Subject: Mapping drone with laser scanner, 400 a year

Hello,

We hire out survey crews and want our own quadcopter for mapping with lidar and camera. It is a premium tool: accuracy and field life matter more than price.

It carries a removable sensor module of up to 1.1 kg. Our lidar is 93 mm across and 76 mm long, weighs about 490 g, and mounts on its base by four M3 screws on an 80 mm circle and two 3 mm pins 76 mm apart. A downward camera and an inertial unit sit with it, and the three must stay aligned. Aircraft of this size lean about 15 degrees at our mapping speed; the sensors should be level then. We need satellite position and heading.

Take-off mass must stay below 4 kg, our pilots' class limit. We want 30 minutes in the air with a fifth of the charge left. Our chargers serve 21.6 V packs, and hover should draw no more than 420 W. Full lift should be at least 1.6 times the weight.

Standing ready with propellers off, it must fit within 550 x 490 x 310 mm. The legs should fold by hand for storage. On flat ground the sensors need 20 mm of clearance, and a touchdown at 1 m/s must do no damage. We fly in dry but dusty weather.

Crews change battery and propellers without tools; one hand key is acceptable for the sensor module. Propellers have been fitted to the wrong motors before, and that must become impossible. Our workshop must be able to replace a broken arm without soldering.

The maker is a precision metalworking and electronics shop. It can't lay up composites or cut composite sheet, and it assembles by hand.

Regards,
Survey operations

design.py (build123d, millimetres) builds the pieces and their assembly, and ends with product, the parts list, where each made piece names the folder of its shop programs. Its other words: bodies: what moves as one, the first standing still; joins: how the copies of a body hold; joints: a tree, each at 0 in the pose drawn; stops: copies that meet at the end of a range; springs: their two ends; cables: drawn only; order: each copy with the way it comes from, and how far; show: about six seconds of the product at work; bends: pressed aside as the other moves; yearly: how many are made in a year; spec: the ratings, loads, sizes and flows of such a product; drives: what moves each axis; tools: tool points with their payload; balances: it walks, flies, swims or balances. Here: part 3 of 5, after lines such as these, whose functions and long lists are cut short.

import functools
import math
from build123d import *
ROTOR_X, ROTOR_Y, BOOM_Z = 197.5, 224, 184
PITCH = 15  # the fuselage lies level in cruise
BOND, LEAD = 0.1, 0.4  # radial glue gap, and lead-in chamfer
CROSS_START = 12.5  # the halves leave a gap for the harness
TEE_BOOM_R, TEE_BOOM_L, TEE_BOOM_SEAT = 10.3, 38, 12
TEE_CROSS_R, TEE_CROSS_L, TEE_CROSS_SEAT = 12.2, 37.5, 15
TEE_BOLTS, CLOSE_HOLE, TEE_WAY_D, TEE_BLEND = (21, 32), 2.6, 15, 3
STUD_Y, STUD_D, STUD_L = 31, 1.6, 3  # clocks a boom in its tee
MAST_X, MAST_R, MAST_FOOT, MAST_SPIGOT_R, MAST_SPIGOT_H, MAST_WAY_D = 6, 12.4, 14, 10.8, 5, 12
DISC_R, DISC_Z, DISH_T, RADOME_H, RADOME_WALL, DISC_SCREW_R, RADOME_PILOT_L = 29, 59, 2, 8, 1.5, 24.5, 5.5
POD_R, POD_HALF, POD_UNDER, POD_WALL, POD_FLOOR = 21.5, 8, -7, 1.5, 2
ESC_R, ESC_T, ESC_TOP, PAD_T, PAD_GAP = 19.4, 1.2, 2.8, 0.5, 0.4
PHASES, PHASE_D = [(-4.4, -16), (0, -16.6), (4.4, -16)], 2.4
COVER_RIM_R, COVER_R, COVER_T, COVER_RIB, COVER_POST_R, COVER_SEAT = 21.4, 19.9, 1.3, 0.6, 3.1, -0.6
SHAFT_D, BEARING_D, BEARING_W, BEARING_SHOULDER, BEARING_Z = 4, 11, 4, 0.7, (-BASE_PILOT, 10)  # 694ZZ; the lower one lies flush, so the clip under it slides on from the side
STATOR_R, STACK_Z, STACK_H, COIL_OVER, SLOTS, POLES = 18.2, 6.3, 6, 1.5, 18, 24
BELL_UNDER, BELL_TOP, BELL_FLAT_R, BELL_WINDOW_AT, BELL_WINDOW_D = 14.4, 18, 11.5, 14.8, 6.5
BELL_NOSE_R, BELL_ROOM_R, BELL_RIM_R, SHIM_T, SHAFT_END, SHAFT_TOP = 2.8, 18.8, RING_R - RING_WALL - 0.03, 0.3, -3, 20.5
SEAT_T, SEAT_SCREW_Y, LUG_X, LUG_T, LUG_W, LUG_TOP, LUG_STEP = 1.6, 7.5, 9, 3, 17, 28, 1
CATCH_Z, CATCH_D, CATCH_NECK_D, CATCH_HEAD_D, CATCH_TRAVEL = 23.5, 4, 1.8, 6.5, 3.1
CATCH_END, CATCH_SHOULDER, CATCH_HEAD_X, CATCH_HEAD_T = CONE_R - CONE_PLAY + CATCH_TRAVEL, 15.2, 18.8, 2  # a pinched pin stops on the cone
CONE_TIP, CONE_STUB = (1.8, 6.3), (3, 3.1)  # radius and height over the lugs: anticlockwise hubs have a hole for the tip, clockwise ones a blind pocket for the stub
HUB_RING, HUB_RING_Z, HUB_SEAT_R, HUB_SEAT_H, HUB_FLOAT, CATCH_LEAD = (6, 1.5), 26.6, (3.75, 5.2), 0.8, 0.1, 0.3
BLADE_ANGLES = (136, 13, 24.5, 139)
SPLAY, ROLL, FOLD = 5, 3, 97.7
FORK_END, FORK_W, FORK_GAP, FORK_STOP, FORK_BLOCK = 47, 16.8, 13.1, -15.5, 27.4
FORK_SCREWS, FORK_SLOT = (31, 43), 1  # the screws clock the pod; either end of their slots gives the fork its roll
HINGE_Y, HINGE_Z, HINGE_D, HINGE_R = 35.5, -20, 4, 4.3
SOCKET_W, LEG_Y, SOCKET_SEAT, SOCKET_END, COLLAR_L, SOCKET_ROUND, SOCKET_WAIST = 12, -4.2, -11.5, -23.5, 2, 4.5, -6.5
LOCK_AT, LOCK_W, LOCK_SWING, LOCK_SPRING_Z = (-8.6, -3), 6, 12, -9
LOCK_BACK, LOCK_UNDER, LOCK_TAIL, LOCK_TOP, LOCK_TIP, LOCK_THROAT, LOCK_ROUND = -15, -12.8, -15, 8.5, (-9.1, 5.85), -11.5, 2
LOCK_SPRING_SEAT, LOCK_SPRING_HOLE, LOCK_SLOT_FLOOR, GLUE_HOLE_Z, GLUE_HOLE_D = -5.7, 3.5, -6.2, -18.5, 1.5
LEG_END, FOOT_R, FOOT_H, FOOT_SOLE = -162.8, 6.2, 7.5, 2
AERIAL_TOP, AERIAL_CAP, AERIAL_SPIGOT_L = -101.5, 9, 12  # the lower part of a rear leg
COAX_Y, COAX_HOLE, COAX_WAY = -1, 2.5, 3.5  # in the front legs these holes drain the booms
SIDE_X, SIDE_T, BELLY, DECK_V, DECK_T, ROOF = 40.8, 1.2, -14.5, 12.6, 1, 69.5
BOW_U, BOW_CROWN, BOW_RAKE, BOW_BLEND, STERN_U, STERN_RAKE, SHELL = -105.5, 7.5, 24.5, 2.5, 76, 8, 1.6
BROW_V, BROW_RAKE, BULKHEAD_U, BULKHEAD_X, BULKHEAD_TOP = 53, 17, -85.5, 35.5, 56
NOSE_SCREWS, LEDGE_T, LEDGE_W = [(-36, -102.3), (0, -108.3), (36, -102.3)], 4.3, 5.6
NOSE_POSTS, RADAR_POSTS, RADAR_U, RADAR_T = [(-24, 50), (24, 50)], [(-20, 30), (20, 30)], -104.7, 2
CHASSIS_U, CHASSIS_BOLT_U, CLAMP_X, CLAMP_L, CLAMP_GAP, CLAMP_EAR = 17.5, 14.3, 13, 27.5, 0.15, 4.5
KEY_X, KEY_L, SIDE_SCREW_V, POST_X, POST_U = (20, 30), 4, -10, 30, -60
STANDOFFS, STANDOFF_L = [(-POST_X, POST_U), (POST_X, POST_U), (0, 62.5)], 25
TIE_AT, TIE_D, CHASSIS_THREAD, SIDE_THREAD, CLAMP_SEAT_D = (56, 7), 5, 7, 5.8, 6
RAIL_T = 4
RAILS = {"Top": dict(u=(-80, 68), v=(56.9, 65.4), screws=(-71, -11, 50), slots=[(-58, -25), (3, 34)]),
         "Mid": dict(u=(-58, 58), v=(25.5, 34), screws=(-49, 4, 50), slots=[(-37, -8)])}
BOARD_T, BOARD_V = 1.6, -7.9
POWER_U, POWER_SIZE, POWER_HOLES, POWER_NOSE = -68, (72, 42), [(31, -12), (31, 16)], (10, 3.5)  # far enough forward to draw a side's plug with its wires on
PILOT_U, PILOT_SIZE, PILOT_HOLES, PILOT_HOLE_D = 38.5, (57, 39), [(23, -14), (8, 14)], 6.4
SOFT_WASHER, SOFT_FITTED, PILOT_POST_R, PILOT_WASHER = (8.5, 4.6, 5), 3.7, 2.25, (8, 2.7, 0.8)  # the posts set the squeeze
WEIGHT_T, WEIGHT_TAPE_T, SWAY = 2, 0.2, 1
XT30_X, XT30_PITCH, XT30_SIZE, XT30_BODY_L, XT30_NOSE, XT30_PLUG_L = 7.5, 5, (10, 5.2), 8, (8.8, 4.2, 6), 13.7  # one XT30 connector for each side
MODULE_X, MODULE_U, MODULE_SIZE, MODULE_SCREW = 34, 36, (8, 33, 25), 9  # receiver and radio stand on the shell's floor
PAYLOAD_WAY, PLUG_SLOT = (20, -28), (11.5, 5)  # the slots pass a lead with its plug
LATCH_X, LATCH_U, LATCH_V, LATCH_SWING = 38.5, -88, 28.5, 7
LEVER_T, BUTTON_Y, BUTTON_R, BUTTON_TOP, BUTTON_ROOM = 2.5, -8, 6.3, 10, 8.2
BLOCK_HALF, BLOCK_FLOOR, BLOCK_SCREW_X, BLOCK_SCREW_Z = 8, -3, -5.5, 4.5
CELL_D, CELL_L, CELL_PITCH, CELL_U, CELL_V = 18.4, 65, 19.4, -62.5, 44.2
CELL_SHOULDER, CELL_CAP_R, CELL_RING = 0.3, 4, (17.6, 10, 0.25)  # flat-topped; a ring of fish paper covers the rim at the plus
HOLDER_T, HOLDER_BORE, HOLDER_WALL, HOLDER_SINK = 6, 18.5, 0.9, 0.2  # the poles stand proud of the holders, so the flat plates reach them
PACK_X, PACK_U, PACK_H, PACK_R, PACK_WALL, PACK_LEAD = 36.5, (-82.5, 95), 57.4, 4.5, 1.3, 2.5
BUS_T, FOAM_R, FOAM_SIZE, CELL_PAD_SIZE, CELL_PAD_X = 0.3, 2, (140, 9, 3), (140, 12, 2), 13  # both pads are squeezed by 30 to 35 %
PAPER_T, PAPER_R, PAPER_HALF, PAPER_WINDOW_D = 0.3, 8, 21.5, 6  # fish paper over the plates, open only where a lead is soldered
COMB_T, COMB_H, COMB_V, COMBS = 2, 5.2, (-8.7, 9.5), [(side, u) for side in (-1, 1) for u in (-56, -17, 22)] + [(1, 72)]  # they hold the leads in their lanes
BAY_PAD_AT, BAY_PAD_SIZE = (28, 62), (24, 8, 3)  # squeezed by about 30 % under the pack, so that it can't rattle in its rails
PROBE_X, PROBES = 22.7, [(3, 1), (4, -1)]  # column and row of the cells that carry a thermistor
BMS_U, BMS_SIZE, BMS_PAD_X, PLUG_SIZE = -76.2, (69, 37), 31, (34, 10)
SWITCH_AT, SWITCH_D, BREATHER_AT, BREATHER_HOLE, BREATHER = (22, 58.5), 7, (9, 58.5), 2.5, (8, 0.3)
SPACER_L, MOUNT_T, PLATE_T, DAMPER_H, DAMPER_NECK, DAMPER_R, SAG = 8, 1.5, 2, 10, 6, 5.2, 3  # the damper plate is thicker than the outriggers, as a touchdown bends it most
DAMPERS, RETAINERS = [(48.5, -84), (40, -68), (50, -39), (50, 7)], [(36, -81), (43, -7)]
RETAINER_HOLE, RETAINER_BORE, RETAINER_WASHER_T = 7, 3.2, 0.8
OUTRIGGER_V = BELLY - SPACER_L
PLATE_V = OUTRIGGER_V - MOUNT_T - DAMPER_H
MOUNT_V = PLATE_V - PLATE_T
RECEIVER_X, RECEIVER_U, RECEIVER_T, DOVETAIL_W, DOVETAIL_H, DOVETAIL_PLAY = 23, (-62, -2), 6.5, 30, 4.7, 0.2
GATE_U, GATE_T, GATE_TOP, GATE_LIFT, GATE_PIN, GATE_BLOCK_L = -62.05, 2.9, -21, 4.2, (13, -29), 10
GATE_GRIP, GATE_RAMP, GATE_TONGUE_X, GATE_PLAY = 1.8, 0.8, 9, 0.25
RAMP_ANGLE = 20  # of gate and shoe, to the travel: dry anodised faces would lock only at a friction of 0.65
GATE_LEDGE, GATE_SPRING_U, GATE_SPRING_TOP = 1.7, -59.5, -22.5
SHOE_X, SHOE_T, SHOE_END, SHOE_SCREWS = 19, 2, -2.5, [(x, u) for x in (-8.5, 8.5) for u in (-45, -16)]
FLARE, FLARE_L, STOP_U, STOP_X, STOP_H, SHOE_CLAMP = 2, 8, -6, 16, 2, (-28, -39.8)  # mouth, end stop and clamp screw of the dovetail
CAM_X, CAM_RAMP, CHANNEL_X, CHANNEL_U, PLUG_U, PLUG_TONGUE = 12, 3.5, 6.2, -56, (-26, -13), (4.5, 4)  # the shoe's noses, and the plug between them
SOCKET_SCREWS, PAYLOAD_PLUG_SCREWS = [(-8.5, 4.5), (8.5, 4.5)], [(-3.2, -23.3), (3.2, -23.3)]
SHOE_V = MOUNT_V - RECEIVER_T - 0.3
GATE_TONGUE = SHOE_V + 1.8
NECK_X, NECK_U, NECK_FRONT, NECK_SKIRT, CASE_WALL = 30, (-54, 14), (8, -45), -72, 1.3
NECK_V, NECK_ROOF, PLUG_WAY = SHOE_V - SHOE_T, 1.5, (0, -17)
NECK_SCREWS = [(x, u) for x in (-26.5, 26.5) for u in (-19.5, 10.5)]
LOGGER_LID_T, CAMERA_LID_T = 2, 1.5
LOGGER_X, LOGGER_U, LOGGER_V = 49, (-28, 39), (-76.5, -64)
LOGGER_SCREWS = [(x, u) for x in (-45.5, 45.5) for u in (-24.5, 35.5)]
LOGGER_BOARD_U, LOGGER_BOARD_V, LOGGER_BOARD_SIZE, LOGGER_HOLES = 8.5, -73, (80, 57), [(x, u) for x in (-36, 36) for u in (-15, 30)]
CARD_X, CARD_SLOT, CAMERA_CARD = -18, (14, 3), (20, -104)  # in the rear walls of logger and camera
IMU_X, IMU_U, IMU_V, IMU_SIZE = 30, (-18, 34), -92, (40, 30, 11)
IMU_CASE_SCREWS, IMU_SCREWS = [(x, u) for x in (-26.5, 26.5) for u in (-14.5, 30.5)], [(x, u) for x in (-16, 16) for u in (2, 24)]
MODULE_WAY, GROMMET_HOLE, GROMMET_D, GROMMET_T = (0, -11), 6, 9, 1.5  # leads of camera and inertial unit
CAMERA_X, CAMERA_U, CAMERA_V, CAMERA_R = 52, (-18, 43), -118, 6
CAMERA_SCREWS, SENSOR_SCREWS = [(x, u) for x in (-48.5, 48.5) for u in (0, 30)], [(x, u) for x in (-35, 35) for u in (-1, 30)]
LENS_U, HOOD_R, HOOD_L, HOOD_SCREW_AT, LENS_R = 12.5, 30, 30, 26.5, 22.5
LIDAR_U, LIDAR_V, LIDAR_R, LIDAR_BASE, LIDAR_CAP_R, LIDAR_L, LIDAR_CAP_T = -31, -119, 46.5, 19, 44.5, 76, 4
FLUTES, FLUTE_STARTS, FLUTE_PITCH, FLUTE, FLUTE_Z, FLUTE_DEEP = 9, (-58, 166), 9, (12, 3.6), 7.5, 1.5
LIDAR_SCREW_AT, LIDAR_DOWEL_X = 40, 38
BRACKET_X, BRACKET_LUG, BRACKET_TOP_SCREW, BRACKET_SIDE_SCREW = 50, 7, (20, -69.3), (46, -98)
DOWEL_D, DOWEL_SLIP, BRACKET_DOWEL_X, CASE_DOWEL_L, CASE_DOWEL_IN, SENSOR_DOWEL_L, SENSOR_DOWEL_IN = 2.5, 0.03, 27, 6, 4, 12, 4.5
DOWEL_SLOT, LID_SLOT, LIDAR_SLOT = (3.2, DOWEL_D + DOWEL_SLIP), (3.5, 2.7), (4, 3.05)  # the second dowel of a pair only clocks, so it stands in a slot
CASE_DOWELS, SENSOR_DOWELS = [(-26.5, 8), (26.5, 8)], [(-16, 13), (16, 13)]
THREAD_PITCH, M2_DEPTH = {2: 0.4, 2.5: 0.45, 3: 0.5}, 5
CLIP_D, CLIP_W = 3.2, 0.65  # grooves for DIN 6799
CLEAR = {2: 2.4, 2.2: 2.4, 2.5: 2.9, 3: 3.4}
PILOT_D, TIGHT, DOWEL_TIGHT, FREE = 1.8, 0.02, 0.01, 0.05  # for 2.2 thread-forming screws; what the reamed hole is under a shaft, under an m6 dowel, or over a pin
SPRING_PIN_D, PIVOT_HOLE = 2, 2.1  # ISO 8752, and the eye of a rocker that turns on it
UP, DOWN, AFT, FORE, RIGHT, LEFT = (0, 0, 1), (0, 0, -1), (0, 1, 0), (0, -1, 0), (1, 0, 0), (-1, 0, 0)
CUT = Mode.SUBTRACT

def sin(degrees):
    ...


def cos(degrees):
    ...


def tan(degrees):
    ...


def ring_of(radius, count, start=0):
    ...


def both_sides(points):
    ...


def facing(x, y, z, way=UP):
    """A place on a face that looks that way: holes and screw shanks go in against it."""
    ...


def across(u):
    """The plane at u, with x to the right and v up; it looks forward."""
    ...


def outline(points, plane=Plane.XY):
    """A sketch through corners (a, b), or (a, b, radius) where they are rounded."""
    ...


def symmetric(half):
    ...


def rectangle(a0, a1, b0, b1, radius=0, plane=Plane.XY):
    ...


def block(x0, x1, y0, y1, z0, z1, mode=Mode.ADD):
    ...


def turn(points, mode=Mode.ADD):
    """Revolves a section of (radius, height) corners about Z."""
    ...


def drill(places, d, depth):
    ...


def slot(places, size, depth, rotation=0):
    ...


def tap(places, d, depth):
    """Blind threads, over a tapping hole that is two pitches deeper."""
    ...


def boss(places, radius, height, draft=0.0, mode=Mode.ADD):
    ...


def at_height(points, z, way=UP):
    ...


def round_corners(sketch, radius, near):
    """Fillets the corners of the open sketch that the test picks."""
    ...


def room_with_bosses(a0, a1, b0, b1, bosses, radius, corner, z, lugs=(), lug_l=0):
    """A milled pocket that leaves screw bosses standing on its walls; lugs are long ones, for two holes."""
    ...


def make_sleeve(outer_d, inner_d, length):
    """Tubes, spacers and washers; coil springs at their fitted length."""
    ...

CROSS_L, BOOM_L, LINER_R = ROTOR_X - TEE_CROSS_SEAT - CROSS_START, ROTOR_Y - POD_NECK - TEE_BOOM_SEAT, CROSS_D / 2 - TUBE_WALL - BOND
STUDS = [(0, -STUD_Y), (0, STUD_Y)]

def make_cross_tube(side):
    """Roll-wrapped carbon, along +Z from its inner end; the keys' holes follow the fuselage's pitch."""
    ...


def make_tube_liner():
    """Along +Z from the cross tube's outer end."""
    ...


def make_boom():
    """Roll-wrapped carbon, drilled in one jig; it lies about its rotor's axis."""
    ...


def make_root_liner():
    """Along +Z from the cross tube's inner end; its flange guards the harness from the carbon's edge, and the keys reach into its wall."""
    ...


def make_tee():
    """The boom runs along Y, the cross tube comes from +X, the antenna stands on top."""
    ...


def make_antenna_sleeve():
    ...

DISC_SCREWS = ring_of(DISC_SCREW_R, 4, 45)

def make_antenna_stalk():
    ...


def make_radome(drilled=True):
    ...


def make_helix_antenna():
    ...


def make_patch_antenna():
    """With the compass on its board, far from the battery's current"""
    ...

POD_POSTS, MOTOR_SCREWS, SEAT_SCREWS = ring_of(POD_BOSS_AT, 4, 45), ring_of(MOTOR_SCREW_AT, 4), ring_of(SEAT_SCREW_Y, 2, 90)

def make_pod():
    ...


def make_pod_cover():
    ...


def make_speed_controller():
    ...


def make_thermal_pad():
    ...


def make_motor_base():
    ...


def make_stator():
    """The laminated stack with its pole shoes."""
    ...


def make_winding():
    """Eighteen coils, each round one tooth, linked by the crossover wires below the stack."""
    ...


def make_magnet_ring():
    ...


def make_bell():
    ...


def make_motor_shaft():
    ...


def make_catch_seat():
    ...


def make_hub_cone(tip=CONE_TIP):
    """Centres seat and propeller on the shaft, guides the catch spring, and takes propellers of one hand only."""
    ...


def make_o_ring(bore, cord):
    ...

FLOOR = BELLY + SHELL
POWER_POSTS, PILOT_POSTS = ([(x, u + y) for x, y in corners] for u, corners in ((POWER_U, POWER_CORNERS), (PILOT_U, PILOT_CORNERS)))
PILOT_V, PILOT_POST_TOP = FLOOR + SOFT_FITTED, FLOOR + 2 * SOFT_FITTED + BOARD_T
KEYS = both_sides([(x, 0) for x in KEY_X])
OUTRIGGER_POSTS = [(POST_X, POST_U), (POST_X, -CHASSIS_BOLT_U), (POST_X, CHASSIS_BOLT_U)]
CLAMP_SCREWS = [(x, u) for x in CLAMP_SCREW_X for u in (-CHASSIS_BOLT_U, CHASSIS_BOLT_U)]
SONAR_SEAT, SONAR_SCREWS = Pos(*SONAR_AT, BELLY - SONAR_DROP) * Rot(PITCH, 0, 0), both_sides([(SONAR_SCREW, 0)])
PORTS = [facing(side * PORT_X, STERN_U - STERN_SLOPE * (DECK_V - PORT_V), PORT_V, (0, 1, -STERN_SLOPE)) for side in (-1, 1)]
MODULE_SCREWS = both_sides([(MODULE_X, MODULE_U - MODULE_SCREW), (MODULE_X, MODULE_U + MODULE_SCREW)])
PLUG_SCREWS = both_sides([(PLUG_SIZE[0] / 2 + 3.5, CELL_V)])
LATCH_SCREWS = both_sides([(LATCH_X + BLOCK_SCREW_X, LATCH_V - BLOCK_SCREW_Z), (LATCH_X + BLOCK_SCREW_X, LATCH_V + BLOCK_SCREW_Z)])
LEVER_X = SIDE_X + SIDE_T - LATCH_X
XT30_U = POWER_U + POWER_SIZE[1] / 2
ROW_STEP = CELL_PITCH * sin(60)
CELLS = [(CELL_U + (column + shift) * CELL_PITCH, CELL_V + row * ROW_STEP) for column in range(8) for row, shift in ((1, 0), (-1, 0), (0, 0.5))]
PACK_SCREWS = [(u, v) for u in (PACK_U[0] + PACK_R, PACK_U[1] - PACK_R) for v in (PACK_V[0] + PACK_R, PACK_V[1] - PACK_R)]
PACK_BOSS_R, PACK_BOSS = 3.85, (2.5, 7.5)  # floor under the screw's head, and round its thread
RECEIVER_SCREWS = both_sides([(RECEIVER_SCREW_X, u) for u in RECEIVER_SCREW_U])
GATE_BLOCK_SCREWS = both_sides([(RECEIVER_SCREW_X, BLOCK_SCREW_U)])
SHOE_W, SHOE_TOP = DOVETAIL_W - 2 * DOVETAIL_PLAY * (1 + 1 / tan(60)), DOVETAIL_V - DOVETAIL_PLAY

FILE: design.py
def make_gate_block():
    u0, u1 = RECEIVER_U[0], RECEIVER_U[0] + GATE_BLOCK_L
    with BuildPart() as holder:
        extrude(rectangle(-RECEIVER_X, RECEIVER_X, u0, u1, 2, Plane.XY.offset(PLATE_V)), GATE_TOP - PLATE_V)
        extrude(rectangle(-2.8, 2.8, u0 - 3, u0 + 6.2, 2.1, Plane.XY.offset(PLATE_V)), GATE_SPRING_TOP - PLATE_V, mode=CUT)
        drill(at_height(GATE_BLOCK_SCREWS, GATE_TOP), CLEAR[3], GATE_TOP - PLATE_V)
        tap([facing(side * GATE_PIN[0], u0, GATE_PIN[1], FORE) for side in (-1, 1)], 2, M2_DEPTH)
    return holder.part


def make_gate():
    """Its tongue rides up on the incoming module and drops in front of the shoe; the slot in its face takes a fingernail."""
    front = GATE_U - GATE_T
    with BuildPart() as gate:
        extrude(outline(symmetric([(GATE_TONGUE_X, GATE_TONGUE, 1), (GATE_TONGUE_X, MOUNT_V - 1, 1.6), (16, MOUNT_V - 1, 1), (21, -29, 1), (21, GATE_TOP - 1, 1), (10, GATE_TOP - 1, 1.6), (9, GATE_TOP + 1, 0.6)]), across(GATE_U)), GATE_T)
        extrude(outline([(front, GATE_TONGUE), (front + GATE_RAMP / tan(RAMP_ANGLE), GATE_TONGUE), (front, GATE_TONGUE + GATE_RAMP)], Plane.YZ), GATE_TONGUE_X, both=True, mode=CUT)
        block(-2.5, 2.5, GATE_U, GATE_U + 4.6, PLATE_V, PLATE_V + GATE_LEDGE)
        with BuildSketch(across(GATE_U)):
            with Locations(*[(side * GATE_PIN[0], GATE_PIN[1] - GATE_LIFT / 2 + 0.05) for side in (-1, 1)]):
                SlotCenterToCenter(GATE_LIFT, 3.1, rotation=90)
        extrude(amount=GATE_T, mode=CUT)
        extrude(rectangle(-6, 6, -29.5, -25.5, 1.6, across(front + GATE_GRIP)), GATE_GRIP, mode=CUT)
    return gate.part


def make_payload_socket():
    """Floating blind-mate socket, whose snout reaches between the shoe's noses"""
    u, low, mouth, (half, long) = RECEIVER_U[1], MOUNT_V - RECEIVER_T, PLUG_U[1] + 0.3, PLUG_TONGUE
    with BuildPart() as socket:
        block(-11.5, 11.5, u, u + 10, low, MOUNT_V)
        block(0.3 - CHANNEL_X, CHANNEL_X - 0.3, mouth, u, low, SHOE_TOP - 0.3)
        block(-half - 0.2, half + 0.2, mouth, mouth + long + 0.2, SHOE_V + 1.2, SHOE_V + 3.4, CUT)
        drill(at_height(SOCKET_SCREWS, MOUNT_V), 2, 5)
    return socket.part


def make_payload_plug():
    half, long = PLUG_TONGUE
    with BuildPart() as plug:
        block(0.1 - CHANNEL_X, CHANNEL_X - 0.1, *PLUG_U, SHOE_V, SHOE_V + 4.4)
        block(-half, half, PLUG_U[1], PLUG_U[1] + long, SHOE_V + 1.4, SHOE_V + 3.2)
        drill(at_height(PAYLOAD_PLUG_SCREWS, SHOE_V, DOWN), 2, 3.5)
    return plug.part


# ================================================================ Lidar module
LID_V = LOGGER_V[1] + LOGGER_LID_T
CAMERA_TOP = IMU_V - CAMERA_LID_T
CARD_V = LOGGER_BOARD_V + BOARD_T + 1
HOOD_SCREWS = [(x, LENS_U + y) for x, y in ring_of(HOOD_SCREW_AT, 3)]
BRACKET_DOWELS = both_sides([(BRACKET_DOWEL_X, BRACKET_TOP_SCREW[1])])


def make_neck():
    (u0, u1), (flat, corner), wall = NECK_U, NECK_FRONT, CASE_WALL
    with BuildPart() as neck:
        extrude(outline(symmetric([(flat, u0, 2), (NECK_X, corner, 2), (NECK_X, u1, 3)]), Plane.XY.offset(NECK_SKIRT)), NECK_V - NECK_SKIRT)
        with BuildSketch(Plane.XY.offset(NECK_SKIRT)) as room:
            add(outline(symmetric([(flat - 0.3, u0 + wall), (NECK_X - wall, corner + 0.9), (NECK_X - wall, u1 - wall)])))
            with Locations(*NECK_SCREWS):
                Circle(3.3, mode=CUT)
            fillet(room.vertices(), 3.2)
        extrude(amount=NECK_V - NECK_ROOF - NECK_SKIRT, mode=CUT)
        block(-NECK_X, NECK_X, LIDAR_U - 0.2, u1, NECK_SKIRT, LID_V, CUT)
        tap(at_height(NECK_SCREWS, LID_V, DOWN), 2, M2_DEPTH)
        drill(at_height(SHOE_SCREWS, NECK_V), CLEAR[2.5], NECK_ROOF)
        drill(at_height(PAYLOAD_PLUG_SCREWS, NECK_V), CLEAR[2], NECK_ROOF)
        slot([Pos(*PLUG_WAY, NECK_V)], PLUG_SLOT, NECK_ROOF)
    return neck.part


def make_logger_lid():
    with BuildPart() as lid:
        extrude(rectangle(-LOGGER_X, LOGGER_X, *LOGGER_U, 3, Plane.XY.offset(LOGGER_V[1])), LOGGER_LID_T)
        extrude(rectangle(-20, 20, -25, 6, 4, Plane.XY.offset(LOGGER_V[1])), LOGGER_LID_T, mode=CUT)
        drill(at_height(LOGGER_SCREWS + NECK_SCREWS, LID_V), CLEAR[2], LOGGER_LID_T)
    return lid.part


def make_logger_case():
    (u0, u1), (low, top), wall = LOGGER_U, LOGGER_V, CASE_WALL
    floor, (screw_x, screw_v) = low + wall, BRACKET_TOP_SCREW
    with BuildPart() as case:
        extrude(rectangle(-LOGGER_X, LOGGER_X, u0, u1, 3, Plane.XY.offset(low)), top - low)
        lugs = both_sides([((screw_x + BRACKET_DOWEL_X) / 2, u0 + 3)])
        extrude(room_with_bosses(-LOGGER_X + wall, LOGGER_X - wall, u0 + wall, u1 - wall, LOGGER_SCREWS, 3.3, 3.2, floor, lugs, BRACKET_DOWEL_X - screw_x), top - floor, mode=CUT)
        boss(at_height(LOGGER_HOLES, floor), 2.5, LOGGER_BOARD_V - floor)
        tap(at_height(LOGGER_SCREWS, top), 2, M2_DEPTH)
        drill(at_height(LOGGER_HOLES, LOGGER_BOARD_V), 2, LOGGER_BOARD_V - low)
        drill(at_height(IMU_CASE_SCREWS, floor), CLEAR[2], wall)
        drill([(*MODULE_WAY, floor)], GROMMET_HOLE, wall)
        drill(at_height(CASE_DOWELS, floor), DOWEL_D + DOWEL_SLIP, wall)
        slot([across(u1 - wall) * Pos(CARD_X, CARD_V)], CARD_SLOT, wall)
        drill([across(u0) * Pos(*BRACKET_DOWELS[0])], DOWEL_D + DOWEL_SLIP, BRACKET_LUG)
        slot([across(u0) * Pos(*BRACKET_DOWELS[1])], DOWEL_SLOT, CASE_DOWEL_IN)
        drill([facing(side * screw_x, u0, screw_v, FORE) for side in (-1, 1)], 3, BRACKET_LUG)
    return case.part


def make_imu_case():
    (u0, u1), top, wall = IMU_U, LOGGER_V[0], CASE_WALL
    with BuildPart() as case:
        extrude(rectangle(-IMU_X, IMU_X, u0, u1, 3, Plane.XY.offset(IMU_V)), top - IMU_V)
        extrude(room_with_bosses(-IMU_X + wall, IMU_X - wall, u0 + wall, u1 - wall, IMU_CASE_SCREWS + CASE_DOWELS, 3.3, 3.2, IMU_V + wall), top - IMU_V - wall, mode=CUT)
        tap(at_height(IMU_CASE_SCREWS, top), 2, M2_DEPTH)
        drill(at_height(IMU_SCREWS, IMU_V + wall), CLEAR[2.5], wall)
        drill(at_height(CASE_DOWELS, top), DOWEL_D - DOWEL_TIGHT, CASE_DOWEL_L)
        drill(at_height(SENSOR_DOWELS, IMU_V + wall), DOWEL_D - DOWEL_TIGHT, wall)
        drill([(*MODULE_WAY, IMU_V + wall)], GROMMET_D + 1, wall)
    return case.part


def sensor_seat(v, way):
    """The hole and the slot by which a sensor sits on its dowels"""
    drill(at_height(SENSOR_DOWELS[:1], v, way), DOWEL_D + DOWEL_SLIP, SENSOR_DOWEL_IN + 0.5)
    slot(at_height(SENSOR_DOWELS[1:], v, way), DOWEL_SLOT, SENSOR_DOWEL_IN + 0.5)


def make_imu():
    wide, long, high = IMU_SIZE
    middle = (IMU_SCREWS[0][1] + IMU_SCREWS[1][1]) / 2
    with BuildPart() as unit:
        extrude(rectangle(-wide / 2, wide / 2, middle - long / 2, middle + long / 2, 2, Plane.XY.offset(IMU_V + CASE_WALL)), high)
        drill(at_height(IMU_SCREWS, IMU_V + CASE_WALL, DOWN), 2.5, 6)
        sensor_seat(IMU_V + CASE_WALL, DOWN)
    return unit.part


def make_camera_lid():
    with BuildPart() as lid:
        extrude(rectangle(-CAMERA_X, CAMERA_X, *CAMERA_U, CAMERA_R, Plane.XY.offset(CAMERA_TOP)), CAMERA_LID_T)
        drill(at_height(CAMERA_SCREWS + SENSOR_SCREWS, IMU_V), CLEAR[2], CAMERA_LID_T)
        drill(at_height(IMU_SCREWS, IMU_V), CLEAR[2.5], CAMERA_LID_T)
        drill(at_height(SENSOR_DOWELS[:1], IMU_V), DOWEL_D + DOWEL_SLIP, CAMERA_LID_T)
        slot(at_height(SENSOR_DOWELS[1:], IMU_V), LID_SLOT, CAMERA_LID_T)
        drill([(*MODULE_WAY, IMU_V)], GROMMET_HOLE, CAMERA_LID_T)
    return lid.part


def make_camera_case():
    (u0, u1), wall, (screw_x, screw_v) = CAMERA_U, CASE_WALL, BRACKET_SIDE_SCREW
    floor, inner = CAMERA_V + wall, CAMERA_X - wall
    with BuildPart() as case:
        extrude(rectangle(-CAMERA_X, CAMERA_X, u0, u1, CAMERA_R, Plane.XY.offset(CAMERA_V)), CAMERA_TOP - CAMERA_V)
        with BuildSketch(Plane.XY.offset(floor)) as room:
            add(outline(symmetric([(screw_x - 3.5, u0 + wall), (screw_x - 3.5, u0 + BRACKET_LUG), (inner, u0 + BRACKET_LUG), (inner, u1 - wall)])))
            with Locations(*CAMERA_SCREWS):
                Circle(3, mode=CUT)
            round_corners(room, 4.8, lambda x, y: y > u1 - 2)
            round_corners(room, 3.2, lambda x, y: abs(abs(x) - inner) < 0.01 and y < u1 - 7 or y < u0 + 2)
        extrude(amount=CAMERA_TOP - floor, mode=CUT)
        extrude(rectangle(-37, -32, LENS_U + 5, LENS_U + 11, 1, Plane.XY.offset(CAMERA_V)), -5)  # guards the hood's root
        drill([(0, LENS_U, floor)], 2 * LENS_R + 1, wall)
        drill(at_height(HOOD_SCREWS, floor), CLEAR[2], wall)
        tap(at_height(CAMERA_SCREWS, CAMERA_TOP), 2, M2_DEPTH)
        slot([across(u1 - wall) * Pos(*CAMERA_CARD)], CARD_SLOT, wall)
        drill([facing(side * screw_x, u0, screw_v, FORE) for side in (-1, 1)], 3, BRACKET_LUG)
    return case.part


GLASS_T, GLASS_R, HOOD_FLANGE = 1.5, 28.9, 4


def make_lens_hood():
    with BuildPart() as hood:
        turn([(LENS_R + 0.5, 0), (HOOD_R, 0), (HOOD_R, -HOOD_L + 0.3), (HOOD_R - 0.3, -HOOD_L), (GLASS_R + BOND + 0.3, -HOOD_L), (GLASS_R + BOND, -HOOD_L + 0.3), (GLASS_R + BOND, -HOOD_L + GLASS_T),
              (GLASS_R - 0.7, -HOOD_L + GLASS_T), (GLASS_R - 0.7, -HOOD_FLANGE), (LENS_R + 0.5, -HOOD_FLANGE)])
        drill(at_height(ring_of(HOOD_SCREW_AT, 3), 0), 2, HOOD_FLANGE)
    return hood.part


def make_glass():
    with BuildPart() as glass:
        boss([(0, 0, 0)], GLASS_R, GLASS_T)
    return glass.part


def make_camera():
    """APS-C camera module with its lens, hanging from the lid; its card holder reaches to the slot in the case"""
    (x, v), rear = CAMERA_CARD, CAMERA_U[1] - CASE_WALL - 0.3
    with BuildPart() as camera:
        extrude(rectangle(-39, 39, LENS_U - 18, LENS_U + 22, 3, Plane.XY.offset(CAMERA_TOP - 3)), -17)
        block(x - 8, x + 8, LENS_U + 22, rear, v - 2.5, v + 2.5)
        block(x - 5.7, x + 5.7, rear - 14, rear, v - 0.6, v + 0.6, CUT)
        boss(at_height(SENSOR_SCREWS + SENSOR_DOWELS, CAMERA_TOP, DOWN), 3, 3)
        boss([facing(0, LENS_U, CAMERA_TOP - 20, DOWN)], LENS_R, 30)
        drill([facing(0, LENS_U, CAMERA_TOP - 50, DOWN)], 26, 2)
        drill(at_height(SENSOR_SCREWS, CAMERA_TOP), 2, 5)
        sensor_seat(CAMERA_TOP, UP)
    return camera.part


BRACKET_T = LOGGER_U[0] - LIDAR_U
LIDAR_SCREWS, LIDAR_DOWELS = ring_of(LIDAR_SCREW_AT, 4, 45), ring_of(LIDAR_DOWEL_X, 2)
BRACKET_SCREWS, BRACKET_PINS = ([(x, v - LIDAR_V) for x, v in points] for points in (both_sides([BRACKET_TOP_SCREW, BRACKET_SIDE_SCREW]), BRACKET_DOWELS))


def make_lidar_bracket():
    """Lies about the lidar's axis, behind z = 0."""
    top, radius, knee = LOGGER_V[1] - LIDAR_V, LIDAR_R + 1, 17
    tangent = math.degrees(math.atan2(knee, BRACKET_X) - math.acos(radius / math.hypot(BRACKET_X, knee)))
    with BuildPart() as bracket:
        with BuildSketch():
            Circle(radius)
            add(outline(symmetric([(radius * cos(tangent), radius * sin(tangent)), (BRACKET_X, knee), (BRACKET_X, top, 1.5)])))
            Circle(31, mode=CUT)
        extrude(amount=-BRACKET_T)
        drill(at_height(LIDAR_SCREWS + BRACKET_SCREWS, 0), CLEAR[3], BRACKET_T)
        drill(at_height(LIDAR_DOWELS, 0), 3 - DOWEL_TIGHT, BRACKET_T)
        drill(at_height(BRACKET_PINS, 0), DOWEL_D - DOWEL_TIGHT, BRACKET_T)
    return bracket.part


def make_lidar_base():
    with BuildPart() as base:
        turn([(0, 0), (LIDAR_R, 0), (LIDAR_R, LIDAR_BASE, 1.5), (0, LIDAR_BASE)])
        for angle in (start + k * FLUTE_PITCH for start in FLUTE_STARTS for k in range(FLUTES)):
            with BuildSketch(Plane((LIDAR_R * cos(angle), LIDAR_R * sin(angle), FLUTE_Z), x_dir=UP, z_dir=(cos(angle), sin(angle), 0))):
                RectangleRounded(*FLUTE, 1.2)
            extrude(amount=-FLUTE_DEEP, mode=CUT)
        drill([(0, 0, LIDAR_BASE)], 16.1, 12)
        drill(at_height(LIDAR_SCREWS, 0, DOWN), 3, 7)
        drill(at_height(LIDAR_DOWELS[:1], 0, DOWN), LIDAR_SLOT[1], 5)
        slot(at_height(LIDAR_DOWELS[1:], 0, DOWN), LIDAR_SLOT, 5)
    return base.part


def make_lidar_window():
    top = LIDAR_L - LIDAR_CAP_T
    with BuildPart() as window:
        turn([(LIDAR_R - 3.2, LIDAR_BASE), (LIDAR_R - 1.7, LIDAR_BASE), (LIDAR_CAP_R - 0.5, top), (LIDAR_CAP_R - 2, top)])
    return window.part


def make_lidar_cap():
    with BuildPart() as cap:
        turn([(0, LIDAR_L - LIDAR_CAP_T), (LIDAR_CAP_R, LIDAR_L - LIDAR_CAP_T), (LIDAR_CAP_R, LIDAR_L, 1.5), (0, LIDAR_L)])
    return cap.part


def make_lidar_head():
    """Lasers, detectors and their two lenses on the direct drive's spindle"""
    top = LIDAR_L - LIDAR_CAP_T - 3
    with BuildPart() as head:
        turn([(0, LIDAR_BASE - 12), (8, LIDAR_BASE - 12), (8, LIDAR_BASE + 1), (39, LIDAR_BASE + 1), (39, LIDAR_BASE + 5), (33, LIDAR_BASE + 5), (33, top), (0, top)])
        block(-40, 40, -40, -24, LIDAR_BASE + 5, top, CUT)
        boss([facing(x, -24, (LIDAR_BASE + top) / 2 + 2, FORE) for x in (-11.5, 11.5)], 10.5, 7)
    return head.part


# ================================================================ Standard parts
HEADS = {("ISO7380", 2.5): (4.7, 1.4), ("ISO7380", 3): (5.7, 1.65), ("ISO7045", 2): (4, 1.6), ("ISO4762", 3): (5.5, 3), ("TAPPING", 2.2): (4.2, 1.83)}


@functools.cache
def make_screw(kind, d, length):
    across_head, high = HEADS[kind, d]
    r, head = d / 2, across_head / 2
    crown = {"ISO7380": [(head, 0.25), (head * 0.8, high * 0.75, high), (head * 0.42, high)], "ISO4762": [(head, high, 0.3)]}.get(kind, [(head, high, high * 0.55)])
    point = [(0.2, -length), (r, -length + 0.8 * d)] if kind == "TAPPING" else [(0.76 * r, -length), (r, -length + 0.24 * r)]
    with BuildPart() as screw:
        turn([(0, -length), *point, (r, 0), (head, 0), *crown, (0, high)])
        with BuildSketch(Plane.XY.offset(high)):
            if kind in ("ISO7380", "ISO4762"):
                RegularPolygon(0.36 * d, 6)
            else:
                Rectangle(d, 0.45)
                Rectangle(0.45, d)
        extrude(amount=-0.6 * high, mode=CUT)
    return screw.part


def make_hexagon(d, flats, length, collar=0.0):
    """Standoffs, and nuts with the collar of their nylon insert."""
    with BuildPart() as nut:
        with BuildSketch():
            RegularPolygon(flats / 2, 6, major_radius=False)
            Circle(d / 2, mode=CUT)
        extrude(amount=length)
        if collar:
            turn([(d / 2, length), (0.47 * flats, length), (0.4 * flats, length + collar), (d / 2, length + collar)])
    return nut.part


def make_dowel(d, length):
    r = (d + 0.01) / 2  # m6
    with BuildPart() as dowel:
        turn([(0, 0), (0.8 * r, 0), (r, 0.2 * r), (r, length - 0.2 * r), (0.8 * r, length), (0, length)])
    return dowel.part


def make_stud():
    """ISO 8746 grooved pin, drawn over its ridges as they sit in the hole."""
    r = STUD_D / 2 + 0.03
    with BuildPart() as stud:
        turn([(0, -STUD_L), (0.75 * r, -STUD_L), (r, 0.5 - STUD_L), (r, 0), (1.4, 0), (1.15, 1, 1.1), (0, 1)])
    return stud.part


def make_spring_pin(length):
    """ISO 8752, as it sits in its hole."""
    r, wall, taper = SPRING_PIN_D / 2, 0.4, 0.45
    with BuildPart() as pin:
        turn([(r - wall, 0), (r - wall / 2, 0), (r, taper), (r, length - taper), (r - wall / 2, length), (r - wall, length)])
        block(-0.12, 0.12, -r, 0, 0, length, CUT)
    return pin.part


def make_grommet():
    """About the middle of its groove."""
    half, neck, rim, bore = GROMMET_T / 2, GROMMET_HOLE / 2, GROMMET_D / 2, 2
    with BuildPart() as grommet:
        side = [(neck, half), (rim, half, 0.5), (rim, half + GROMMET_T, 0.5), (bore, half + GROMMET_T, 0.3)]
        turn([*side, *((r, -z, *corner) for r, z, *corner in reversed(side))])
    return grommet.part


def make_e_clip(groove, outside):
    """DIN 6799, open toward +Y."""
    with BuildPart() as clip:
        with BuildSketch():
            Circle(outside / 2)
            Circle(groove / 2, mode=CUT)
            add(outline(symmetric([(0.43 * groove, 0), (0.43 * groove, 0.4 * groove), (0.26 * outside, outside / 2 + 0.1)])), mode=CUT)
        extrude(amount=0.6)
    return clip.part


def make_shoulder_screw():
    length = GATE_T + 0.1
    with BuildPart() as screw:
        turn([(0, -4), (0.8, -4), (1, -3.8), (1, 0), (1.5, 0), (1.5, length), (2.5, length), (2.5, length + 2, 0.3), (0, length + 2)])
        with BuildSketch(Plane.XY.offset(length + 2)):
            RegularPolygon(0.87, 6)
        extrude(amount=-1.1, mode=CUT)
    return screw.part


# ================================================================ Where the copies stand
# Arms: 1 front left, 2 front right, 3 rear left, 4 rear right, as one faces the nose.
CORNERS = [(-1, -1), (1, -1), (-1, 1), (1, 1)]
BODY = Pos(0, 0, BOOM_Z) * Rot(-PITCH, 0, 0)
ARMS = [Pos(x * ROTOR_X, y * ROTOR_Y, BOOM_Z) * Rot(0, 0, 90 + 90 * y) for x, y in CORNERS]
MOTORS = [arm * Pos(0, 0, POD_HALF) for arm in ARMS]
ROTORS = [Pos(motor.position) * Rot(0, 0, angle) for motor, angle in zip(MOTORS, BLADE_ANGLES)]
CATCHES = [rotor * Rot(0, 0, half) * Pos(0, 0, CATCH_Z) * Rot(0, 90, 0) for rotor in ROTORS for half in (0, 180)]
FORKS = [arm * Rot(0, ROLL * x * y, 0) for arm, (x, y) in zip(ARMS, CORNERS)]
LEGS = [fork * Pos(0, HINGE_Y, HINGE_Z) * Rot(-SPLAY, 0, 0) for fork in FORKS]
PINS = [leg * Rot(0, 90, 0) for leg in LEGS]
TEES = [Pos(side * ROTOR_X, 0, BOOM_Z) * Rot(0, 0, 90 + 90 * side) for side in (-1, 1)]
LATCHES = [BODY * Pos(side * LATCH_X, LATCH_U, LATCH_V) for side in (-1, 1)]
LIDAR = BODY * Pos(0, LIDAR_U, LIDAR_V) * Rot(90, 0, 0)
DISH = TEES[1] * Pos(MAST_X, 0, DISC_Z + DISH_T)
BUS_X = CELL_L / 2
HOLDER_X, PAPER_X = BUS_X - HOLDER_SINK - HOLDER_T / 2, BUS_X + BUS_T + PAPER_T
LEG_L, REAR_LEG_L = SOCKET_SEAT - LEG_END, SOCKET_SEAT - AERIAL_TOP
POWER_TOP, PILOT_TOP, LOGGER_TOP = BOARD_V + BOARD_T, PILOT_V + BOARD_T, LOGGER_BOARD_V + BOARD_T
XT30_V = POWER_TOP + XT30_SIZE[1] / 2
CLAMP_SCREW_L, CLAMP_TURN, CLAMP_OUT = 12, 720, 7200  # two turns free the module, twenty take the screw out
CLAMP_TIP_X = SHOE_W / 2 - (SHOE_TOP - SHOE_CLAMP[1] - 1.15) / tan(60)  # the rim of the screw's tip bears on the dovetail, and wedges it up and across
LEAD_SLEEVE_L = POD_HALF + STACK_Z - COIL_OVER - ESC_TOP - 0.1  # shut in between controller and winding
PAD_U, CELL_PAD_V = CELL_U + 3.5 * CELL_PITCH, PACK_H / 2 - PACK_WALL - CELL_PAD_X * tan(0.55)
# Coil springs: outside, wire, active coils, free length, fitted length
SPRINGS = {"Catch spring": (3.2, 0.35, 16, 20.5, 2 * CATCH_END), "Lock spring": (3.2, 0.5, 7, 8.8, LOCK_SPRING_SEAT - LOCK_UNDER),
           "Latch spring": (6.2, 0.5, 3, 8, BUTTON_ROOM - LEVER_X), "Gate spring": (4.6, 0.5, 7, 13.3, GATE_SPRING_TOP - PLATE_V - GATE_LEDGE)}


def within(frames, *places):
    return [frame * place for frame in frames for place in places]


def on_body(*places):
    return within([BODY], *places)


def on_sides(x, points):
    return on_body(*[facing(side * x, u, v, (side, 0, 0)) for side in (-1, 1) for u, v in points])


def on_bulkhead(points):
    return on_body(*[facing(x, BULKHEAD_U + DECK_T, v, AFT) for x, v in points])


HERE = Location()
HALVES = [Pos(side * CROSS_START, 0, BOOM_Z) * Rot(0, side * 90, 0) for side in (-1, 1)]
CELL_ENDS = on_body(*[facing(BUS_X, u, v, LEFT) if k // 4 % 2 else facing(-BUS_X, u, v, RIGHT) for k, (u, v) in enumerate(CELLS)])
SIDE_PLUGS = on_body(*[Pos(side * XT30_X, XT30_U, XT30_V) for side in (-1, 1)])
PLACES = {
    "Left cross tube": HALVES[:1], "Right cross tube": HALVES[1:], "Root liner": [half * Rot(0, 0, 90 - side * (90 + PITCH)) for half, side in zip(HALVES, (-1, 1))],
    "Tube liner": within(HALVES, Pos(0, 0, CROSS_L) * Rot(0, 180, 0)),
    "Boom": ARMS, "Tee": TEES, "Boom stud": [tee * Pos(*stud, TEE_BOOM_R) for tee in TEES for stud in STUDS],
    "Tee bolt": within(TEES, *[facing(x, end * TEE_CROSS_R, 0, (0, end, 0)) for x in TEE_BOLTS for end in (-1, 1)]),
    "Fork screw": within(ARMS, *[facing(side * TEE_BOOM_R, y, 0, (side, 0, 0)) for y in FORK_SCREWS for side in (-1, 1)]),
    "Antenna sleeve": [TEES[0] * Pos(MAST_X, 0, MAST_FOOT)], "Helix antenna": [TEES[0] * Pos(MAST_X, 0, MAST_FOOT + MAST_SPIGOT_H)],
    "Antenna stalk": [TEES[1] * Pos(MAST_X, 0, MAST_FOOT)], "Patch antenna": [DISH], "Radome": [DISH],
    "Radome screw": within([DISH], *at_height(DISC_SCREWS, -DISH_T, DOWN)),
    "Front pod": ARMS[:2], "Rear pod": ARMS[2:], "Pod cover": ARMS,
    "Speed controller": within(ARMS, Pos(0, 0, ESC_TOP) * Rot(0, 180, 0)), "Thermal pad": within(ARMS, Pos(0, 0, ESC_TOP)),
    "Cover screw": within(ARMS, *at_height(POD_POSTS, COVER_SEAT, DOWN)), "Lead sleeve": within(ARMS, *at_height(PHASES, ESC_TOP)),
    "Motor screw": within(MOTORS, *at_height(MOTOR_SCREWS, -POD_FLOOR, DOWN)),
    "Motor base": MOTORS, "Stator": MOTORS, "Winding": MOTORS,

    "Bearing outer ring": within(MOTORS, *[Pos(0, 0, z) for z in BEARING_Z]), "Bearing inner ring": within(MOTORS, *[Pos(0, 0, z) for z in BEARING_Z]),
    "Motor shaft": ROTORS, "Bell": ROTORS, "Magnet ring": ROTORS,
    "Shaft shim": within(ROTORS, Pos(0, 0, BEARING_Z[0] - SHIM_T)), "Shaft clip": within(ROTORS, Pos(0, 0, BEARING_Z[0] - SHIM_T - 0.62)),
    "Catch seat": ROTORS, "Hub cone": ROTORS[::3], "Clockwise hub cone": ROTORS[1:3], "Seat screw": within(ROTORS, *at_height(SEAT_SCREWS, BELL_TOP + SEAT_T)),
    "Catch pin": CATCHES, "Catch clip": within(CATCHES, Pos(0, 0, LUG_X - 0.6) * Rot(0, 0, -90)), "Catch spring": within(CATCHES[::2], Pos(0, 0, -CATCH_END)),
    "Hub ring": within(ROTORS, Pos(0, 0, HUB_RING_Z + HUB_RING[1] / 2)), "Anticlockwise propeller": ROTORS[::3], "Clockwise propeller": ROTORS[1:3],
    "Front fork": FORKS[:2], "Rear fork": FORKS[2:], "Front socket": LEGS[:2], "Rear socket": LEGS[2:], "Front leg lock": LEGS[:2], "Rear leg lock": LEGS[2:],
    "Lock pin": within(LEGS, facing(-SOCKET_W / 2, *LOCK_AT, RIGHT)), "Lock spring": within(LEGS, facing(0, LOCK_SPRING_SEAT, LOCK_SPRING_Z, FORE)),
    "Leg tube": within(LEGS[:2], Pos(0, LEG_Y, LEG_END)), "Rear leg tube": within(LEGS[2:], Pos(0, LEG_Y, AERIAL_TOP)),
    "Fork bush": within(FORKS[2:], Pos(0, HINGE_Y + COAX_Y, FORK_STOP + 0.1)), "Socket bush": within(LEGS[2:], Pos(0, COAX_Y, SOCKET_SEAT)),
    "Leg aerial": within(LEGS[2:], Pos(0, LEG_Y, LEG_END)), "Foot": within(LEGS, Pos(0, LEG_Y, LEG_END)),
    "Hinge screw": within(LEGS, *[facing(side * SOCKET_W / 2, 0, 0, (side, 0, 0)) for side in (-1, 1)]),
    "Hinge washer": within(PINS, Pos(0, 0, SOCKET_W / 2 + 0.025)), "Wave washer": within(PINS, Pos(0, 0, -SOCKET_W / 2 - 0.525)),

    "Lower shell": [BODY], "Nose": [BODY], "Chassis": [BODY], "Deck": [BODY], "Tube clamp": on_body(Rot(0, 0, 180), HERE),
    "Clamp screw": on_body(*at_height(both_sides(CLAMP_SCREWS), CLAMP_EAR)),
    "Key pin": on_body(*at_height(KEYS, FLOOR)),
    "Side plate": on_body(Pos(-SIDE_X - SIDE_T, 0, 0), Pos(SIDE_X, 0, 0)),
    "Top rail": on_body(Pos(-SIDE_X, 0, 0), Pos(SIDE_X - RAIL_T, 0, 0)), "Mid rail": on_body(Pos(-SIDE_X, 0, 0), Pos(SIDE_X - RAIL_T, 0, 0)),
    "Rail screw": on_sides(SIDE_X + SIDE_T, [(u, sum(rail["v"]) / 2) for rail in RAILS.values() for u in rail["screws"]]),
    "Side screw": on_sides(SIDE_X + SIDE_T, [(-CHASSIS_BOLT_U, SIDE_SCREW_V), (CHASSIS_BOLT_U, SIDE_SCREW_V), TIE_AT]),
    "Tie rod": on_body(facing(0, *TIE_AT, RIGHT)), "Standoff": on_body(*at_height(STANDOFFS, DECK_V - STANDOFF_L)),
    "Deck screw": on_body(*at_height(STANDOFFS, DECK_V + DECK_T), facing(*STANDOFFS[2], BELLY, DOWN)),
    "Nose screw": on_body(*at_height(NOSE_SCREWS, DECK_V - 2, DOWN)),
    "Power board": on_body(Pos(0, POWER_U, BOARD_V)), "Flight controller": on_body(Pos(0, PILOT_U, PILOT_V)),
    "Weight tape": on_body(Pos(0, PILOT_U, PILOT_V)), "Gyro weight": on_body(Pos(0, PILOT_U, PILOT_V - WEIGHT_TAPE_T)),
    "Side socket": SIDE_PLUGS, "Side plug": SIDE_PLUGS,
    "Soft washer": on_body(*[Pos(x, u, v + (SOFT_FITTED - SOFT_WASHER[2]) / 2) for v in (FLOOR, PILOT_TOP) for x, u in PILOT_POSTS]), "Controller washer": on_body(*at_height(PILOT_POSTS, PILOT_POST_TOP)),
    "Board screw": on_body(*at_height(POWER_POSTS, BOARD_V + BOARD_T)), "Controller screw": on_body(*at_height(PILOT_POSTS, PILOT_POST_TOP + PILOT_WASHER[2])),
    "GNSS receiver": on_body(Pos(-MODULE_X, MODULE_U, FLOOR)), "Radio": on_body(Pos(MODULE_X, MODULE_U, FLOOR)), "Module screw": on_body(*at_height(MODULE_SCREWS, BELLY, DOWN)),
    "Radio pad": on_body(Pos(MODULE_X, MODULE_U, FLOOR + MODULE_SIZE[2])), "Status lamp": on_body(PORTS[0]), "Service port": on_body(PORTS[1]),
    "Radar": on_body(Pos(0, RADAR_U, RADAR_POSTS[0][1]) * Rot(-90, 0, 0)), "Radar screw": on_body(*[facing(x, RADAR_U + RADAR_T, v, AFT) for x, v in RADAR_POSTS]),
    "Ground sensor": on_body(SONAR_SEAT), "Sensor screw": within([BODY * SONAR_SEAT], *at_height(SONAR_SCREWS, SHELL)),
    "Bay pad": on_body(*[Pos(x, u, DECK_V + DECK_T) * Rot(0, -90, 0) for x, u in both_sides([BAY_PAD_AT])]),
    "Battery plug": on_body(Pos(0, BULKHEAD_U, CELL_V) * Rot(90, 0, 0)), "Bulkhead screw": on_bulkhead(PLUG_SCREWS + LATCH_SCREWS),
    "Latch block": [LATCHES[0] * Rot(0, 180, 0), LATCHES[1]], "Left latch lever": LATCHES[:1], "Right latch lever": LATCHES[1:],
    "Latch pin": within(LATCHES, Pos(0, 0, -BLOCK_HALF)),
    "Latch screw": on_sides(SIDE_X + SIDE_T, [(LATCH_U + BUTTON_Y, LATCH_V)]), "Latch spring": on_sides(SIDE_X + SIDE_T, [(LATCH_U + BUTTON_Y, LATCH_V)]),

    "Left battery case": [BODY], "Right battery case": [BODY],
    "Cell": CELL_ENDS, "Cell ring": within(CELL_ENDS, Pos(0, 0, CELL_L - CELL_SHOULDER)), "Cell holder": on_body(Pos(-HOLDER_X, 0, 2 * CELL_V) * Rot(0, 180, 0), Pos(HOLDER_X, 0, 0)),
    "Cell probe": on_body(*[Pos(PROBE_X, CELL_U + column * CELL_PITCH, CELL_V + row * ROW_STEP) * Rot(90 - 90 * row, 0, 0) for column, row in PROBES]),
    **{f"Bus plate {letter}": on_body(Pos(BUS_X if k % 2 else -BUS_X - BUS_T, 0, 0)) for k, letter in enumerate("ABCDEFG")},
    "Left bus cover": on_body(Pos(-PAPER_X, 0, 0)), "Right bus cover": on_body(Pos(PAPER_X - PAPER_T, 0, 0)),
    "Lead comb": on_body(*[Pos(side * PAPER_X, u, CELL_V) * Rot(0, 0, 90 - 90 * side) for side, u in COMBS]),
    "Foam pad": on_body(*[Pos(x, PAD_U, CELL_V + row * ROW_STEP) for x in (-PAPER_X - FOAM_SIZE[2], PAPER_X) for row in (-1, 1)]),
    "Cell pad": on_body(*[Pos(side * CELL_PAD_X, PAD_U, CELL_V + row * CELL_PAD_V) * Rot(0, row * (90 + side * 0.55), 0) for side in (-1, 1) for row in (-1, 1)]),
    "Battery board": on_body(Pos(0, BMS_U + BOARD_T, CELL_V) * Rot(90, 0, 0)), "Battery socket": on_body(Pos(0, BMS_U, CELL_V) * Rot(90, 0, 0)),
    "Power button": on_body(facing(SWITCH_AT[0], PACK_U[1] - 0.2, SWITCH_AT[1], AFT)),
    "Breather": on_body(facing(BREATHER_AT[0], PACK_U[1] - PACK_WALL - BREATHER_AT[0] * tan(0.55), BREATHER_AT[1], (-tan(0.55), -1, 0))),
    "Battery screw": on_body(*[facing(-PACK_BOSS[0], u, v, LEFT) for u, v in PACK_SCREWS]),

    "Outrigger": on_body(Pos(0, 0, OUTRIGGER_V) * Rot(0, 180, 0), Pos(0, 0, OUTRIGGER_V - MOUNT_T)),
    "Outrigger spacer": on_body(*at_height(both_sides(OUTRIGGER_POSTS), OUTRIGGER_V)), "Outrigger screw": on_body(*at_height(both_sides(OUTRIGGER_POSTS), OUTRIGGER_V - MOUNT_T, DOWN)),
    "Damper": on_body(*at_height(both_sides(DAMPERS), PLATE_V + DAMPER_H / 2)), "Damper plate": on_body(Pos(0, 0, MOUNT_V)),
    "Retainer": on_body(*at_height(both_sides(RETAINERS), OUTRIGGER_V - MOUNT_T)), "Retainer nut": on_body(*at_height(both_sides(RETAINERS), OUTRIGGER_V)),
    "Retainer washer": on_body(*at_height(both_sides(RETAINERS), MOUNT_V - SAG, DOWN)), "Retainer screw": on_body(*at_height(both_sides(RETAINERS), MOUNT_V - SAG - RETAINER_WASHER_T, DOWN)),
    "Receiver": [BODY], "Receiver screw": on_body(*at_height(RECEIVER_SCREWS, PLATE_V)), "Gate block": [BODY], "Gate block screw": on_body(*at_height(GATE_BLOCK_SCREWS, GATE_TOP)),
    "Gate": [BODY], "Gate screw": on_body(*[facing(side * GATE_PIN[0], RECEIVER_U[0], GATE_PIN[1], FORE) for side in (-1, 1)]),
    "Gate spring": on_body(Pos(0, GATE_SPRING_U, PLATE_V + GATE_LEDGE)), "Payload socket": [BODY], "Payload socket screw": on_body(*at_height(SOCKET_SCREWS, PLATE_V)),
    "Dovetail screw": on_body(facing(CLAMP_TIP_X + CLAMP_SCREW_L, *SHOE_CLAMP, RIGHT)),

    **{name: [BODY] for name in ("Shoe", "Payload plug", "Neck", "Logger lid", "Logger case", "IMU case", "Inertial unit", "Camera lid", "Camera case", "Camera")},
    "Shoe screw": on_body(*at_height(SHOE_SCREWS, NECK_V - NECK_ROOF, DOWN)), "Neck screw": on_body(*at_height(NECK_SCREWS, LOGGER_V[1], DOWN)),
    "Payload plug screw": on_body(*at_height(PAYLOAD_PLUG_SCREWS, NECK_V - NECK_ROOF, DOWN)),
    "Case dowel": on_body(*at_height(CASE_DOWELS, LOGGER_V[0] - CASE_DOWEL_IN)), "Sensor dowel": on_body(*at_height(SENSOR_DOWELS, IMU_V + CASE_WALL + SENSOR_DOWEL_IN, DOWN)),
    "Logger lid screw": on_body(*at_height(LOGGER_SCREWS, LID_V)), "Logger board": on_body(Pos(0, LOGGER_BOARD_U, LOGGER_BOARD_V)),
    "Logger board screw": on_body(*at_height(LOGGER_HOLES, LOGGER_BOARD_V + BOARD_T)), "IMU case screw": on_body(*at_height(IMU_CASE_SCREWS, LOGGER_V[0] + CASE_WALL)),
    "IMU screw": on_body(*at_height(IMU_SCREWS, CAMERA_TOP, DOWN)), "Camera screw": on_body(*at_height(SENSOR_SCREWS + CAMERA_SCREWS, IMU_V)),
    "Grommet": on_body(Pos(*MODULE_WAY, CAMERA_TOP + CAMERA_LID_T / 2), Pos(*MODULE_WAY, LOGGER_V[0] + CASE_WALL / 2)),
    "Lens hood": on_body(Pos(0, LENS_U, CAMERA_V)), "Hood glass": on_body(Pos(0, LENS_U, CAMERA_V - HOOD_L)), "Hood screw": on_body(*at_height(HOOD_SCREWS, CAMERA_V + CASE_WALL)),
    **{name: [LIDAR] for name in ("Lidar bracket", "Lidar base", "Lidar window", "Lidar cap", "Lidar head")},
    "Lidar screw": within([LIDAR], *at_height(LIDAR_SCREWS, -BRACKET_T, DOWN)), "Lidar dowel": within([LIDAR], *at_height(LIDAR_DOWELS, -BRACKET_T)),
    "Bracket screw": within([LIDAR], *at_height(BRACKET_SCREWS[::2], 0)), "Bracket bolt": within([LIDAR], *at_height(BRACKET_SCREWS[1::2], 0)),
    "Bracket spacer": within([LIDAR], *at_height(BRACKET_SCREWS[1::2], -BRACKET_T, DOWN)), "Bracket dowel": within([LIDAR], *at_height(BRACKET_PINS, 0, DOWN)),
}
# Every machine screw that has no lock nut carries a nylon locking patch.
SCREWS = {
    ("ISO7045", 2, 5): ["Rail screw", "Module screw", "Bulkhead screw", "Latch screw", "Neck screw", "Logger lid screw", "Logger board screw", "IMU case screw", "Camera screw", "Hood screw"],
    ("ISO7045", 2, 6): ["Sensor screw", "Payload socket screw", "Payload plug screw"], ("ISO7045", 2, 8): ["Cover screw"],
    ("ISO7380", 2.5, 5): ["Seat screw", "Tee bolt", "Fork screw"], ("ISO7380", 2.5, 6): ["Side screw", "Shoe screw", "IMU screw"], ("ISO4762", 3, CLAMP_SCREW_L): ["Dovetail screw"],
    ("ISO7380", 3, 6): ["Motor screw", "Deck screw"], ("ISO7380", 3, 8): ["Receiver screw", "Lidar screw", "Bracket screw"], ("ISO7380", 3, 10): ["Clamp screw"],
    ("ISO7380", 3, 16): ["Outrigger screw"], ("ISO7380", 3, 20): ["Gate block screw", "Bracket bolt"], ("ISO7380", 3, 22): ["Retainer screw"],
    ("TAPPING", 2.2, 6.5): ["Radome screw", "Nose screw", "Board screw", "Radar screw", "Controller screw"], ("TAPPING", 2.2, 9.5): ["Battery screw"],
}
SCREW_OF = {name: size for size, names in SCREWS.items() for name in names}


def placed(name, piece=None):
    """The copies of a piece; screws and springs are made from their tables."""
    if name in SCREW_OF:
        piece = make_screw(*SCREW_OF[name])
    elif name in SPRINGS:
        piece = make_spring(name)
    return [place * piece for place in PLACES[name]]


def make_spring(name):
    outside, wire, _, _, fitted = SPRINGS[name]
    return make_sleeve(outside, outside - 2 * wire, fitted)


if __name__ == "__main__":
    assembly = Compound(children=[
        *placed("Left cross tube", make_cross_tube(-1)),  # Left cross tube
        *placed("Right cross tube", make_cross_tube(1)),  # Right cross tube
        *placed("Root liner", make_root_liner()),  # Root liner
        *placed("Tube liner", make_tube_liner()),  # Tube liner
        *placed("Boom", make_boom()),  # Boom
        *placed("Tee", make_tee()),  # Tee
        *placed("Tee bolt"),  # Tee bolt
        *placed("Boom stud", make_stud()),  # Boom stud
        *placed("Fork screw"),  # Fork screw
        *placed("Antenna sleeve", make_antenna_sleeve()),  # Antenna sleeve
        *placed("Helix antenna", make_helix_antenna()),  # Helix antenna
        *placed("Antenna stalk", make_antenna_stalk()),  # Antenna stalk
        *placed("Patch antenna", make_patch_antenna()),  # Patch antenna
        *placed("Radome", make_radome()),  # Radome
        *placed("Radome screw"),  # Radome screw
        *placed("Front pod", make_pod()),  # Front pod
        *placed("Rear pod", make_pod()),  # Rear pod
        *placed("Pod cover", make_pod_cover()),  # Pod cover
        *placed("Speed controller", make_speed_controller()),  # Speed controller
        *placed("Thermal pad", make_thermal_pad()),  # Thermal pad
        *placed("Cover screw"),  # Cover screw
        *placed("Lead sleeve", make_sleeve(PHASE_D - 0.1, 1.7, LEAD_SLEEVE_L)),  # Lead sleeve
        *placed("Motor screw"),  # Motor screw
        *placed("Motor base", make_motor_base()),  # Motor base
        *placed("Stator", make_stator()),  # Stator
        *placed("Winding", make_winding()),  # Winding
        *placed("Bearing outer ring", make_sleeve(BEARING_D, 6.1, BEARING_W)),  # Bearing outer ring
        *placed("Bearing inner ring", make_sleeve(6, SHAFT_D, BEARING_W)),  # Bearing inner ring
        *placed("Motor shaft", make_motor_shaft()),  # Motor shaft
        *placed("Bell", make_bell()),  # Bell
        *placed("Magnet ring", make_magnet_ring()),  # Magnet ring
        *placed("Shaft shim", make_sleeve(5.9, SHAFT_D + 0.05, SHIM_T)),  # Shaft shim
        *placed("Shaft clip", make_e_clip(CLIP_D, 7)),  # Shaft clip
        *placed("Catch seat", make_catch_seat()),  # Catch seat
        *placed("Hub cone", make_hub_cone()),  # Hub cone
        *placed("Clockwise hub cone", make_hub_cone(CONE_STUB)),  # Clockwise hub cone
        *placed("Hub ring", make_o_ring(*HUB_RING)),  # Hub ring
        *placed("Seat screw"),  # Seat screw
